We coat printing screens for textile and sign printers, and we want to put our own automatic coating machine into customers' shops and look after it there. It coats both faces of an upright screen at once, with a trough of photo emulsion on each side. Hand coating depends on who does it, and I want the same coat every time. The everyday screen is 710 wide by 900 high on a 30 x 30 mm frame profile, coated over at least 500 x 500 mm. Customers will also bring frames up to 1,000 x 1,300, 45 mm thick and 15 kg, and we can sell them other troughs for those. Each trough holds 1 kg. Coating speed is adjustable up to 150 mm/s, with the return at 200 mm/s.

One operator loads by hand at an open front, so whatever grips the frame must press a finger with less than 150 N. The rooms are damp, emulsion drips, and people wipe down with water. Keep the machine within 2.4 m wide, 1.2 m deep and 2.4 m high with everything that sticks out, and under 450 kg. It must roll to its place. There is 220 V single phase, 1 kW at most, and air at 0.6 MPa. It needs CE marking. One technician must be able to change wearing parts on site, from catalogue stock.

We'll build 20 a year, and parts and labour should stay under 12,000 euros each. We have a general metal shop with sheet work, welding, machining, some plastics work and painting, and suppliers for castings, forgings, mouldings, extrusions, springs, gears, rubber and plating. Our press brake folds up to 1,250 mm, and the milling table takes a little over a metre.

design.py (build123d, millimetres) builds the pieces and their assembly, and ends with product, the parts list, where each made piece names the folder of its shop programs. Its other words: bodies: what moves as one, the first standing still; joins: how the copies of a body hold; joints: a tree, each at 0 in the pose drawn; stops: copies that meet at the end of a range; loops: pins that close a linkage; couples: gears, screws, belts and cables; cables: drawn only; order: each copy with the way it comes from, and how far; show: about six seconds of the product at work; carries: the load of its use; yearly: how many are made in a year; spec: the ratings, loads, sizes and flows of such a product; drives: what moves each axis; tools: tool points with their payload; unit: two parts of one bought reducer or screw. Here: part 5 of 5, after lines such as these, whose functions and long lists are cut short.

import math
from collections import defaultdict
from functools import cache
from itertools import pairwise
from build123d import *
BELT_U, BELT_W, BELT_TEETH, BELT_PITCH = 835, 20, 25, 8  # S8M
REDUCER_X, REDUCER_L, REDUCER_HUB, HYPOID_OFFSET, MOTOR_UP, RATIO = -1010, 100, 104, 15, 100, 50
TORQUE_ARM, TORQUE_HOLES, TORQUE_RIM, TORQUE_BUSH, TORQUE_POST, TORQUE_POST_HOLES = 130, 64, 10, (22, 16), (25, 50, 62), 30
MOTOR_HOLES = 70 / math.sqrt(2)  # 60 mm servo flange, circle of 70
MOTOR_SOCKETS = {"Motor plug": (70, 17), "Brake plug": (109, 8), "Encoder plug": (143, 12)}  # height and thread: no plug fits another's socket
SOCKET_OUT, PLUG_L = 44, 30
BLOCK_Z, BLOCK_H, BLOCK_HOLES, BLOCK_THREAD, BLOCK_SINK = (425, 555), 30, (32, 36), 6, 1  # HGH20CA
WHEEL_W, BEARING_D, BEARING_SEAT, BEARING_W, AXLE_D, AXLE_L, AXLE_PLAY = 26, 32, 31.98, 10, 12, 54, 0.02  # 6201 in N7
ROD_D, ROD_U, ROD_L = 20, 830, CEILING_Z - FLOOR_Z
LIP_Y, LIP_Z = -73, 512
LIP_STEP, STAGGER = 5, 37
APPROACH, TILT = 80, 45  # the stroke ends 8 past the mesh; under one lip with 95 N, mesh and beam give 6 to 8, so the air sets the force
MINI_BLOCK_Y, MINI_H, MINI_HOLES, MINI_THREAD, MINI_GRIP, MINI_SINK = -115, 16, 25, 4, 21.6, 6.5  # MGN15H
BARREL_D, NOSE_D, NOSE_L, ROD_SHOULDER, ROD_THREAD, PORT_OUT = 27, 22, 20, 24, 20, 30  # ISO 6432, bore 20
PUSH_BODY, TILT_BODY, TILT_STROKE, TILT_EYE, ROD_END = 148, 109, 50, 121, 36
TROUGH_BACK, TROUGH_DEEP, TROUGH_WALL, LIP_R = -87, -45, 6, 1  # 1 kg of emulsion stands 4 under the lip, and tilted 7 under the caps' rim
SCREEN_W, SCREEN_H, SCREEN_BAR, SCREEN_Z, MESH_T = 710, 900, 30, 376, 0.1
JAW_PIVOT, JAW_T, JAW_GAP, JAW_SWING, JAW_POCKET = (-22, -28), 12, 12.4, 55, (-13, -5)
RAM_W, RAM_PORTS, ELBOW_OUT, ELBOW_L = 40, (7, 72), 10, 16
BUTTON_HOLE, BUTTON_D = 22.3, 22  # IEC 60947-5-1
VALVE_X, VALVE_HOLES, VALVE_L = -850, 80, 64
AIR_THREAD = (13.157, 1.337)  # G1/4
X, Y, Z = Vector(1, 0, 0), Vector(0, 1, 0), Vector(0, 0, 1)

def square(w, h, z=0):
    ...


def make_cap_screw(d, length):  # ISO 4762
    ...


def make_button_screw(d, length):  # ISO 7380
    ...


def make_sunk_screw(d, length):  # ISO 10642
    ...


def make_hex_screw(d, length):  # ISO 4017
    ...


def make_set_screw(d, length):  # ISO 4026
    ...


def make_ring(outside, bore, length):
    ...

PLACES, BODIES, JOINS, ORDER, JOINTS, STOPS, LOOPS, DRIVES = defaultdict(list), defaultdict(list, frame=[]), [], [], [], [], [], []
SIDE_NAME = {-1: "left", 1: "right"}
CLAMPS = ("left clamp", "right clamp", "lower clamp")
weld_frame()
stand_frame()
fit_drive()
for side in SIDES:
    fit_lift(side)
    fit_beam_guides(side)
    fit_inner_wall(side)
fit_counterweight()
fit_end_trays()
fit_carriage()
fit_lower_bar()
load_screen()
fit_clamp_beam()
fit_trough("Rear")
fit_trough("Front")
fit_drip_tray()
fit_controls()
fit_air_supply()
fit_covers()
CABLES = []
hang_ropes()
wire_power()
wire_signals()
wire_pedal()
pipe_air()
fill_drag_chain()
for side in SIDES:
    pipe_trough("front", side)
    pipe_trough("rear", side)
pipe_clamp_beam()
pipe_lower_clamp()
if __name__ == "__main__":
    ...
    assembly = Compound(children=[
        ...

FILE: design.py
        *[place * make_ring(18.4, AXLE_D, BEARING_W) for place in PLACES["Bearing inner ring"]],  # Bearing inner ring
        *[place * make_ring(BEARING_D, 18.6, BEARING_W) for place in PLACES["Bearing outer ring"]],  # Bearing outer ring
        *[place * make_button_screw(4, 8) for place in PLACES["Button screw M4x8"]],  # Button screw M4x8
        *[place * make_button_screw(4, 12) for place in PLACES["Button screw M4x12"]],  # Button screw M4x12
        *[place * make_button_screw(4, 25) for place in PLACES["Button screw M4x25"]],  # Button screw M4x25
        *[place * make_button_screw(5, 12) for place in PLACES["Button screw M5x12"]],  # Button screw M5x12
        *[place * make_cap_screw(3, 12) for place in PLACES["Cap screw M3x12"]],  # Cap screw M3x12
        *[place * make_cap_screw(3, 25) for place in PLACES["Cap screw M3x25"]],  # Cap screw M3x25
        *[place * make_cap_screw(4, 25) for place in PLACES["Cap screw M4x25"]],  # Cap screw M4x25
        *[place * make_cap_screw(4, 35) for place in PLACES["Cap screw M4x35"]],  # Cap screw M4x35
        *[place * make_cap_screw(4, 50) for place in PLACES["Cap screw M4x50"]],  # Cap screw M4x50
        *[place * make_cap_screw(4, 90) for place in PLACES["Cap screw M4x90"]],  # Cap screw M4x90
        *[place * make_cap_screw(5, 16) for place in PLACES["Cap screw M5x16"]],  # Cap screw M5x16
        *[place * make_cap_screw(5, 20) for place in PLACES["Cap screw M5x20"]],  # Cap screw M5x20
        *[place * make_cap_screw(5, 25) for place in PLACES["Cap screw M5x25"]],  # Cap screw M5x25
        *[place * make_cap_screw(6, 14) for place in PLACES["Cap screw M6x14"]],  # Cap screw M6x14
        *[place * make_cap_screw(6, 20) for place in PLACES["Cap screw M6x20"]],  # Cap screw M6x20
        *[place * make_cap_screw(6, 25) for place in PLACES["Cap screw M6x25"]],  # Cap screw M6x25
        *[place * make_cap_screw(6, 35) for place in PLACES["Cap screw M6x35"]],  # Cap screw M6x35
        *[place * make_cap_screw(6, 40) for place in PLACES["Cap screw M6x40"]],  # Cap screw M6x40
        *[place * make_cap_screw(8, 20) for place in PLACES["Cap screw M8x20"]],  # Cap screw M8x20
        *[place * make_cap_screw(8, 25) for place in PLACES["Cap screw M8x25"]],  # Cap screw M8x25
        *[place * make_cap_screw(8, 60) for place in PLACES["Cap screw M8x60"]],  # Cap screw M8x60
        *[place * make_cap_screw(10, 50) for place in PLACES["Cap screw M10x50"]],  # Cap screw M10x50
        *[place * make_hex_screw(8, 35) for place in PLACES["Hex screw M8x35"]],  # Hex screw M8x35
        *[place * make_set_screw(6, 6) for place in PLACES["Set screw M6x6"]],  # Set screw M6x6
        *[place * make_set_screw(6, 10) for place in PLACES["Set screw M6x10"]],  # Set screw M6x10
        *[place * make_set_screw(6, 16) for place in PLACES["Set screw M6x16"]],  # Set screw M6x16
        *[place * make_sunk_screw(4, 12) for place in PLACES["Sunk screw M4x12"]],  # Sunk screw M4x12
        *[place * make_sunk_screw(5, 16) for place in PLACES["Sunk screw M5x16"]],  # Sunk screw M5x16
        *[place * make_sunk_screw(5, 20) for place in PLACES["Sunk screw M5x20"]],  # Sunk screw M5x20
        *[place * make_sunk_screw(6, 25) for place in PLACES["Sunk screw M6x25"]],  # Sunk screw M6x25
        *[place * make_sunk_screw(6, 50) for place in PLACES["Sunk screw M6x50"]],  # Sunk screw M6x50
    ])


def made(material, finish, *names):
    return {name: {"folder": name.lower().replace(" ", "_"), "material": material, "finish": finish} for name in names}


def bought(name, finish, grams, threads=None, **words):
    return {"bought": name, "finish": finish, "grams": grams, **({"threads": threads} if threads else {}), **words}


def thread(d, pitch, z0, z1):
    return [{"male": True, "d": d, "pitch": pitch, "from": [0, 0, z0], "to": [0, 0, z1]}]


def tapped(d, pitch, mouths, depth, way=-Z):
    return [{"male": False, "d": d, "pitch": pitch, "from": list(mouth), "to": list(Vector(mouth) + way * depth)} for mouth in mouths]


STEEL, SHEET, ALUMINIUM, WHITE = "mild steel S235", "steel DC01", "aluminium 6061-T6", "#f2ecd2 paint"
BARREL = thread(BUTTON_D, 1, 0, -16)
SCREW_STANDARDS = {"Cap": "ISO4762", "Sunk": "ISO10642", "Button": "ISO7380", "Set": "ISO4026", "Hex": "ISO4017"}
# The stroke for the screen that is loaded. All its limits move with the clamp beam: the stroke switch meets its bar at 600, the left saddle
# meets the overrun switch at 620, and the saddles' buffers meet the sliders at 630, before a trough bar can reach a jaw.
COATED = 605  # 25 are left over the buffers and 31 under the jaws: ISO 13854

product = {
    "name": "Automatic double-sided screen coating machine",
    "yearly": 20,
    "pieces": {
        **made(STEEL, WHITE, "Base tube", "Header tube", "Inner post", "Outer post", "Upright", "Pad seat", "Gear bar", "Tray bearer", "Left floor",
               "Right floor", "Head plate", "Boss", "Weld bush", "Joint pad", "Sill pad", "Base arm", "Arm flange"),
        **made(SHEET, WHITE, "Control front", "Control back", "Column front", "Column back", "Header face", "Soffit", "Bay floor", "Button plate"),
        **made("aluminium 5052-H32", WHITE, "Side head", "Wall strip", "Lower wall", "Upper wall", "Side cover", "Plinth cover", "Roof", "Idler cheek"),
        **made(STEEL, "zinc steel", "Bearing riser", "Counterweight", "Sensing bar", "Torque arm", "Torque post"),
        **made(ALUMINIUM, "aluminium", "Saddle", "Belt bracket", "Belt guard", "Stop block", "Rail pad", "Rope anchor", "Idler fork", "Sheave fork", "Idler",
               "Sheave", "Carriage finger", "End plate", "Tie beam", "Front slide beam", "Rear slide beam", "Front trough bar", "Rear trough bar",
               "Cylinder bracket", "Front slide block", "Rear slide block", "Slide plate", "Tilt arm", "Trough holder", "Clamp beam", "Side plate",
               "Beam finger", "Slider", "Lower bar", "Stud foot", "Frame seat", "Clamp body", "Clamp strap", "Side stop", "Long slider", "Stop post",
               "Floating finger", "Chain anchor", "Chain guide", "Wall bar", "Weight guide"),
        **made("aluminium 6063-T6", "aluminium", "Front trough", "Rear trough"),
        **made("stainless steel 304", "stainless steel", "Drip tray", "End tray", "Jaw"),
        **made("stainless steel 303", "stainless steel", "Axle", "Wheel spacer", "Datum pin", "Clevis", "Left shaft", "Right shaft"),
        **made("galvanised steel DX51D", "zinc steel", "Gear plate"),
        **made("acetal (POM)", "white plastic", "Trough cap", "Rod end spacer", "Eye spacer"),
        **made("acrylic", "white plastic", "Name plate"),
        **made("rubber NBR", "#1d5a34 plastic", "Floor pad"),
        "Arm foot": bought("levelling foot 80, M16", "zinc steel", 480, thread(16, 2, 30, 147)),
        "Base foot": bought("levelling foot 55, M16", "zinc steel", 320, thread(16, 2, 30, 122)),
        "Castor fork": bought("swivel castor 65, 150 kg", "zinc steel", 350),
        "Castor wheel": bought("swivel castor 65, 150 kg", "black plastic", 110),
        "Arm cap": bought("ribbed tube plug 100 x 50", "white plastic", 15, material="LDPE"),
        "Pull": bought("snap-in recessed pull 36 x 144", "dark grey plastic", 20, material="PA6"),
        "Lifting eye": bought("eye bolt DIN 580 M16", "zinc steel", 280, thread(16, 2, 0, -27)),
        "Rope eye": bought("eye bolt DIN 580 M8", "zinc steel", 50, thread(8, 1.25, 0, -13)),
        "Key": bought("parallel key DIN 6885 A 8x7x40", "steel", 17),
        "Coupling": bought("rigid clamp coupling 25 x 45 x 75, 300 N m", "blackened steel", 620),
        "Drive pulley": bought("toothed pulley S8M, 25 teeth, bore 25 with keyway", "aluminium", 230, tapped(6, 1, [(21, 0, 25)], 9)),
        "Belt": bought("open-ended toothed belt S8M, 20 wide, 3744 long", "black rubber", 390, material="rubber CR"),
        "Belt clamp": bought("toothed belt clamp plate S8M 20", "aluminium", 90),
        "Pillow block": bought("pillow block ball bearing UCP205", "#35608a paint", 650),
        "Pillow insert": bought("pillow block ball bearing UCP205", "steel", 160, tapped(6, 1, [(16, 0, 17.5)], 5)),
        "Reducer case": bought("hollow-shaft hypoid reducer 50:1, 60 N m, bore 25", "grey paint", 2600,
                               tapped(5, 0.8, [(x, y + HYPOID_OFFSET, MOTOR_UP) for x, y, _ in square(MOTOR_HOLES, MOTOR_HOLES)], 12)
                               + tapped(6, 1, [(-REDUCER_L / 2, y, z) for y, z, _ in square(TORQUE_HOLES, TORQUE_HOLES)], 14, X)),
        "Shaft collar": bought("clamp collar 25 x 45 x 15", "blackened steel", 120),
        "Rubber bush": bought("rubber-metal torque arm bush 10 x 22 x 16", "steel", 25, material=STEEL),
        "Torque pin": bought("shoulder screw ISO 7379 10 x 16, M8, with locking patch", "blackened steel", 24, thread(8, 1.25, 0, -13)),
        "Reducer wheel": bought("hollow-shaft hypoid reducer 50:1, 60 N m, bore 25", "steel", 1200),
        "Reducer pinion": bought("hollow-shaft hypoid reducer 50:1, 60 N m, bore 25", "steel", 250),
        "Servo stator": bought("AC servo motor 220 V 400 W, 1.27 N m, with 24 V brake and 17-bit encoder", "black paint", 1350,
                               [hole for z, d in MOTOR_SOCKETS.values() for hole in tapped(d, 1, [(0, -SOCKET_OUT, z)], 10, Y)]),
        **{name: bought(f"keyed circular plug M{d} x 1, {kind}", "black plastic", grams, thread(d, 1, 0, -8)) for (name, (_, d)), kind, grams
           in zip(MOTOR_SOCKETS.items(), ("three poles and earth, 630 V 16 A", "three poles, 30 V 3 A", "eight poles, shielded, 30 V 2 A"), (35, 6, 15))},
        "Servo rotor": bought("AC servo motor 220 V 400 W, 1.27 N m, with 24 V brake and 17-bit encoder", "steel", 450),
        "Lift rail": bought("chrome-plated linear guide HGH20CA, rail 1480 with two blocks", "chrome", 3270),
        "Lift block": bought("chrome-plated linear guide HGH20CA, rail 1480 with two blocks", "chrome", 300, tapped(5, 0.8, square(*BLOCK_HOLES, BLOCK_H), BLOCK_THREAD)),
        "Shim": bought("laminated peel shim 60 x 40 x 3, leaves of 0.05, peeled to about 2", "stainless steel", 36),
        "Approach rail": bought("miniature linear guide MGN15H, rail 150", "stainless steel", 160),
        "Approach block": bought("miniature linear guide MGN15H, rail 150", "stainless steel", 92,
                                 tapped(3, 0.5, square(MINI_HOLES, MINI_HOLES, MINI_H), MINI_THREAD)),
        "Buffer": bought("rubber buffer 20 x 15 with M6 stud", "black rubber", 30, thread(6, 1, 0, -10)),
        "Guide rod": bought("hard-chromed shaft 20 h6, ends tapped M8", "chrome", 4640, tapped(8, 1.25, [(0, 0, 20), (0, 0, ROD_L)], 20)),
        "Weight rod": bought("hard-chromed shaft 12 h6, ends tapped M6", "chrome", 1670, tapped(6, 1, [(0, 0, 15), (0, 0, ROD_L)], 15)),
        "Slider bush": bought("steel-backed PTFE plain bush 20 x 23 x 10", "steel", 8),
        "Weight bush": bought("polymer plain bush 12 x 14 x 10", "dark grey plastic", 1),
        "Stop collar": bought("clamp collar 20 x 40 x 15", "blackened steel", 100),
        "Balancer": bought("constant-force spring balancer 55 N, 1.2 m of rope", "black paint", 1100),
        "Pivot bush": bought("polymer flanged bush 10 x 12 x 10", "dark grey plastic", 1),
        "Circlip": bought("circlip DIN 472 32", "blackened steel", 2, material="spring steel", flexible=True),
        "Pivot screw": bought("shoulder screw ISO 7379 10 x 12, M8, with locking patch", "blackened steel", 22, thread(8, 1.25, 0, -13)),
        "Carriage pin": bought("shoulder screw ISO 7379 10 x 16, M8, with locking patch", "blackened steel", 24, thread(8, 1.25, 0, -13)),
        "Rod end screw": bought("shoulder screw ISO 7379 8 x 16, M6, with locking patch", "blackened steel", 14, thread(6, 1, 0, -11)),
        "Eye screw": bought("shoulder screw ISO 7379 8 x 30, M6, with locking patch", "blackened steel", 19, thread(6, 1, 0, -11)),
        "Approach cylinder": bought("air cylinder ISO 6432 20 x 80 with flow controls and two reed switches", "stainless steel", 230, thread(NOSE_D, 1.5, 0, NOSE_L)),
        "Approach rod": bought("air cylinder ISO 6432 20 x 80 with flow controls and two reed switches", "chrome", 70,
                               thread(8, 1.25, ROD_SHOULDER, ROD_SHOULDER + ROD_THREAD)),
        "Tilt cylinder": bought("air cylinder ISO 6432 20 x 50 with flow controls and two reed switches", "stainless steel", 210),
        "Tilt rod": bought("air cylinder ISO 6432 20 x 50 with flow controls and two reed switches", "chrome", 60,
                           thread(8, 1.25, ROD_SHOULDER, ROD_SHOULDER + ROD_THREAD)),
        "Rod end": bought("rod eye ISO 8139 M8", "zinc steel", 45, tapped(8, 1.25, [(0, 0, 19 - ROD_END)], 19)),
        "Nose nut": bought("cylinder nut M22 x 1.5", "zinc steel", 30, tapped(NOSE_D, 1.5, [(0, 0, 8)], 8)),
        "Clamp cylinder": bought("compact air cylinder ISO 21287 25 x 40", "aluminium", 240, tapped(5, 0.8, [(0, RAM_W / 2, z) for z in RAM_PORTS], 6, -Y)),
        "Clamp rod": bought("compact air cylinder ISO 21287 25 x 40", "steel", 55, tapped(6, 1, [(0, 0, 0)], 12, Z)),
        "Elbow": bought("meter-out flow control M5 with push-in elbow for 4 mm tube", "black plastic", 8, thread(5, 0.8, 0, -5)),
        "Tee": bought("meter-out flow control M5 with push-in tee for 4 mm tube", "black plastic", 10, thread(5, 0.8, 0, -5)),
        "Rivet nut M4": bought("knurled flush rivet nut M4", "zinc steel", 1, tapped(4, 0.7, [(0, 0, -4)], 6)),
        "Rivet nut M6": bought("knurled flush rivet nut M6", "zinc steel", 4, tapped(6, 1, [(0, 0, -6)], 9)),
        "Clamp pad": bought("clamping spindle M6 with rubber-faced pad 14", "zinc steel", 15, thread(6, 1, 8, 52)),
        "Air manifold": bought("push-in distributor block, four tees for 4 mm tube", "aluminium", 150),
        "Sensor box": bought("CANopen input box 24 V, ten M8 inputs, coded bus-in and bus-out sockets", "black plastic", 130),
        "Tube clip": bought("double tube clamp 9", "black plastic", 5, material="PA6"),
        "Moving chain end": bought("end bracket for drag chain 20 x 16 inside, R48, with pins", "black plastic", 8, material="PA6"),
        "Fixed chain end": bought("end bracket for drag chain 20 x 16 inside, R48, with bores", "black plastic", 8, material="PA6"),
        "Loom clamp": bought("stand-off loom clip 18", "black plastic", 5, material="PA6"),
        "Coil clip": bought("stand-off loom clip 10", "black plastic", 25, material="PA6"),
        "Grommet": bought("strain relief grommet 12 for 5 mm cable", "black rubber", 1, material="rubber NBR"),
        "Thumb screw": bought("lobed knob 30 with stud M8 x 20", "black plastic", 22, thread(8, 1.25, 0, 20)),
        "Beam knob": bought("lobed knob 30 with brass-tipped stud M8 x 80", "black plastic", 46, thread(8, 1.25, 0, 80)),
        "Clamp knob": bought("lobed knob 30 with brass-tipped stud M8 x 20", "black plastic", 22, thread(8, 1.25, 0, 20)),
        "Shut-off valve": bought("lockable venting ball valve G1/4 with long stem and lever", "brass", 380, tapped(*AIR_THREAD, [(0, -VALVE_L / 2, 0)], 12, Y)),
        "Valve lever": bought("lockable venting ball valve G1/4 with long stem and lever", "black plastic", 200),
        "Overrun switch": bought("roller lever safety switch, two positive-opening NC contacts", "#c8201e plastic", 90),
        "Proximity switch": bought("inductive proximity sensor 24 V, range 8 on all metals, normally closed", "#e08a1e plastic", 50),
        "Stroke switch": bought("flat inductive proximity sensor 24 V, range 8, normally closed", "black plastic", 15),
        "Frame sensor": bought("clamp pressure sensor 24 V", "black plastic", 60),
        "Touch panel": bought("touch panel 5.7 inch, 24 V 7 W", "black plastic", 650, material="PC-ABS"),
        "Display": bought("touch panel 5.7 inch, 24 V 7 W", "#e6e6ff plastic", 60),
        "Power lamp": bought("pilot lamp 22 mm, 24 V 0.5 W", "#fff6d0 plastic", 20, BARREL),
        "Start button": bought("lit push button 22 mm, 24 V", "#20d080 plastic", 25, BARREL),
        "Push button": bought("push button 22 mm, 24 V", "#b4d23c plastic", 25, BARREL),
        "Emergency stop": bought("emergency stop button 22 mm, two NC contacts", "#c8201e plastic", 45, BARREL),
        "Selector": bought("selector switch 22 mm, 24 V", "dark grey plastic", 30, BARREL),
        "Isolator": bought("main switch 22 mm, two poles, 230 V 16 A", "#c8201e plastic", 90, BARREL),
        "Mains inlet": bought("mains connector 22 mm, 230 V 16 A, with earth", "black plastic", 50, BARREL),
        "Air inlet": bought("bulkhead push-in union for 8 mm tube", "brass", 70, BARREL),
        "Ring nut": bought("panel nut M22 x 1", "black plastic", 3, tapped(BUTTON_D, 1, [(0, 0, 5)], 5)),
        "Pedal": bought("foot switch 24 V", "grey paint", 250),
        "DIN rail": bought("top-hat rail TH35 x 7.5, 340 long", "zinc steel", 115),
        "Duct": bought("slotted wiring duct 40 x 80", "grey plastic", 400, material="PVC"),
        "Breaker": bought("circuit breaker, two poles, 230 V 10 A", "light grey plastic", 220, material="PA6 V0"),
        "Contactor": bought("contactor 230 V 9 A, coil 24 V, with mirror contact", "light grey plastic", 480, material="PA6 V0"),
        "Power supply": bought("power supply 230 V to 24 V 120 W", "light grey plastic", 600, material="PA6 V0"),
        "Safety relay": bought("two-channel safety relay 24 V, six safety contacts, feedback loop", "light grey plastic", 360, material="PA6 V0"),
        "PLC": bought("PLC 24 V 10 W, 32 inputs, 16 outputs, two analogue outputs, CANopen master", "light grey plastic", 650, material="PA6 V0"),
        "Terminal strip": bought("terminal blocks, 24 ways with earth", "light grey plastic", 260, material="PA6 V0"),
        "Servo drive": bought("servo drive 220 V 400 W, 9 A peak, with safe torque off and built-in braking resistor 100 ohm 40 W", "dark grey plastic", 1000),
        "Mains filter": bought("mains filter 230 V 10 A", "zinc steel", 300),
        "Valve island": bought("valve island, five 5/2 double-solenoid valves 24 V 1 W, four pressure zones", "aluminium", 750),
        "Trough regulator": bought("proportional air regulator 24 V, 0.05 to 0.5 MPa, with gauge", "aluminium", 250),
        "Clamp regulator": bought("relieving air regulator, locked at 0.2 MPa, with gauge", "aluminium", 180),
        "Dump valve": bought("soft-start and dump valve G1/4, 3/2 normally closed, 24 V 2 W, with pressure switch and inlet tapping", "aluminium", 450),
        "Air filter": bought("air filter regulator G1/4 with gauge, drain and bracket", "aluminium", 400),
        "Filter terminal": bought("mains filter 230 V 10 A", "black plastic", 20, material="PA6 V0"),
        "Panel earth stud": bought("steel weld-on earth stud with ring lug and nut", "steel", 10, material=STEEL),
        "Cover earth stud": bought("aluminium weld-on earth stud with ring lug and nut", "aluminium", 5, material="aluminium 5052-H32"),
        "Earth stud": bought("earth stud M4 with toothed lock washer, ring lugs and nut", "brass", 12, thread(4, 0.7, 0, -6)),
        "Screen frame": bought("printing screen 710 x 900 x 30", "#c9a23c paint", 1900, material="aluminium 6063-T6", prop=True),
        "Mesh": bought("printing screen 710 x 900 x 30", "#6fae35 plastic", 40, material="fabric", prop=True),
        "Nut M6": {"bought": "ISO4032 M6"},
        "Lock nut M10": {"bought": "ISO7040 M10"},
        "Nut M8": {"bought": "ISO4032 M8"},
        "Nut M16": {"bought": "ISO4032 M16"},
        "Thin nut M8": {"bought": "ISO4035 M8"},
        "Washer M6": {"bought": "ISO7089 M6"},
        "Clinch nut": {"bought": "CLINCH M4"},
        "Stud": {"bought": "ROD M16x185"},
        "Jaw pin": {"bought": "ISO2338 6x36"},
        "Clevis pin": {"bought": "ISO2338 6x20"},
        "Dowel": {"bought": "ISO2338 6x20"},
        "E-clip": {"bought": "DIN6799 10"},
        "Bearing inner ring": {"bought": "BEARING 6201"},
        "Bearing outer ring": {"bought": "BEARING 6201"},
        **{name: {"bought": f"{SCREW_STANDARDS[name.split()[0]]} {name.split()[-1]}"} for name in PLACES if " screw M" in name},
    },
    "bodies": BODIES,
    "joins": JOINS,
    "joints": JOINTS,
    "loops": LOOPS,
    "stops": STOPS,
    "couples": [
        {"follows": "cross shaft", "drive": "lift", "ratio": 360 / (BELT_TEETH * BELT_PITCH), "between": ["Drive pulley-1", "Belt clamp-1"], "belt": "Belt-1"},
        {"follows": "motor", "drive": "cross shaft", "ratio": RATIO, "between": ["Reducer pinion-1", "Reducer wheel-1"], "unit": True},
        *[{"follows": f"{side} idler", "drive": "cross shaft", "between": [f"Idler-{k}", f"Drive pulley-{k}"], "belt": f"Belt-{k}"}
          for k, side in enumerate(SIDE_NAME.values(), 1)],
        {"follows": "counterweight", "drive": "lift", "ratio": 1, "cable": True},
    ],
    # The lift: 1.27 N m x 50 x 0.75 on a pitch radius of 31.8 mm is 1500 N; the reducer's 60 N m is its peak.
    # The counterweighted carriage needs about 300 N, and the drive's torque limit is set to 500 N.
    "drives": [{"joint": "lift", "by": ["Servo stator-1", "Servo rotor-1"], "rated": 1490, "peak": 1880, "speed": 200, "brake": True}, *DRIVES],
    "tools": [{"on": "Front trough-1", "at": [0, LIP_Y, LIP_Z], "payload_kg": 1}, {"on": "Rear trough-1", "at": [0, -LIP_Y, LIP_Z + LIP_STEP], "payload_kg": 1}],
    "carries": [{"on": ["Frame seat-1", "Frame seat-2"], "newtons": 150}],
    # 220 V, 10 A: mains inlet, isolator and breaker feed the 24 V supply and, through contactor and filter, the servo drive, on 1.5 mm2 cores.
    # Earth: from the inlet to the gear plate's own stud, and from there to supply, filter, drive and the frame's stud; from that to the button plate
    # and the left side cover. The other covers are bonded by their screws, whose seats are masked.
    # 24 V, 5 A: the power supply feeds PLC and safety relay through the terminal strip; the loads take 2.5 A.
    # Lift motor, 2.8 A and 9 A peak: servo drive, orange 4 x 1 mm2 cable, plug M17. Encoder: the drive, black cable, plug M12.
    # On the way down the carriage drives the motor, and the drive's braking resistor takes the energy.
    # Brake, 24 V 0.3 A: the drive's brake output in series with a contact of the safety relay, grey cable, plug M8.
    # The drive takes its commands and its 24 V from the PLC by one grey cable, and so does the touch panel.
    # Emergency stop and overrun switch: two channels each, in series, to the safety relay by yellow cables. Its six contacts cut the contactor, whose mirror
    # contact it watches, both safe-torque-off inputs, the brake, the dump valve and the valve island's coil supply. So the lift stands braked, approach and
    # tilt are vented and can be pushed away by hand, and no valve shifts. The clamps keep the screen from falling with their 111 N; the black lever vents them too.
    # After an overrun the clamp beam is lifted off the switch by hand.
    # Buttons, selectors, lamp, pedal, the dump valve's pressure switch, and the lower, home and upper proximity switches: a pair of wires or a lead each to the PLC.
    # The lamps in the two start buttons: a second pair each, from a PLC output and 0 V.
    # Sixteen reed switches and the stroke switch: a lead each to the sensor boxes, two nodes of one CANopen line from the PLC's master port through the drag chain.
    # A broken lead or a silent node stops the lift. A trough tilts only when both its slides report the mesh, and the lift starts only when the tilt is complete.
    # The clamps' pressure sensor: PLC, coiled lead. Five valves, two coils of 24 V 1 W each: PLC outputs, one cable; without power they stay as they are.
    # Air, 0.6 MPa: shut-off valve, filter, dump valve, valve island. The clamp valve has its own regulator, and so has each approach valve. The PLC sets
    # these two by its analogue outputs, at most 0.15 MPa apart, so that the troughs push the screen against its clamps with 95 N at most.
    "cables": CABLES,
    "order": ORDER,
    "show": [
        {"move": dict.fromkeys(CLAMPS, JAW_SWING), "seconds": 0.7},
        {"move": dict.fromkeys(CLAMPS, 0), "seconds": 0.7},
        {"move": {"front approach": -LIP_Y - LIP_R, "rear approach": -LIP_Y - LIP_R - MESH_T}, "seconds": 1},
        {"move": {"front tilt": TILT, "rear tilt": TILT}, "seconds": 1},
        {"move": {"lift": COATED}, "seconds": 4.4, "steady": True},
        {"move": {"front tilt": 0, "rear tilt": 0}, "seconds": 1},
        {"move": {"front approach": 0, "rear approach": 0}, "seconds": 1},
        {"move": {"lift": 0}, "seconds": 3.3},
    ],
    "spec": {"grams": 350000, "volts": 220, "watts": 1000},
}
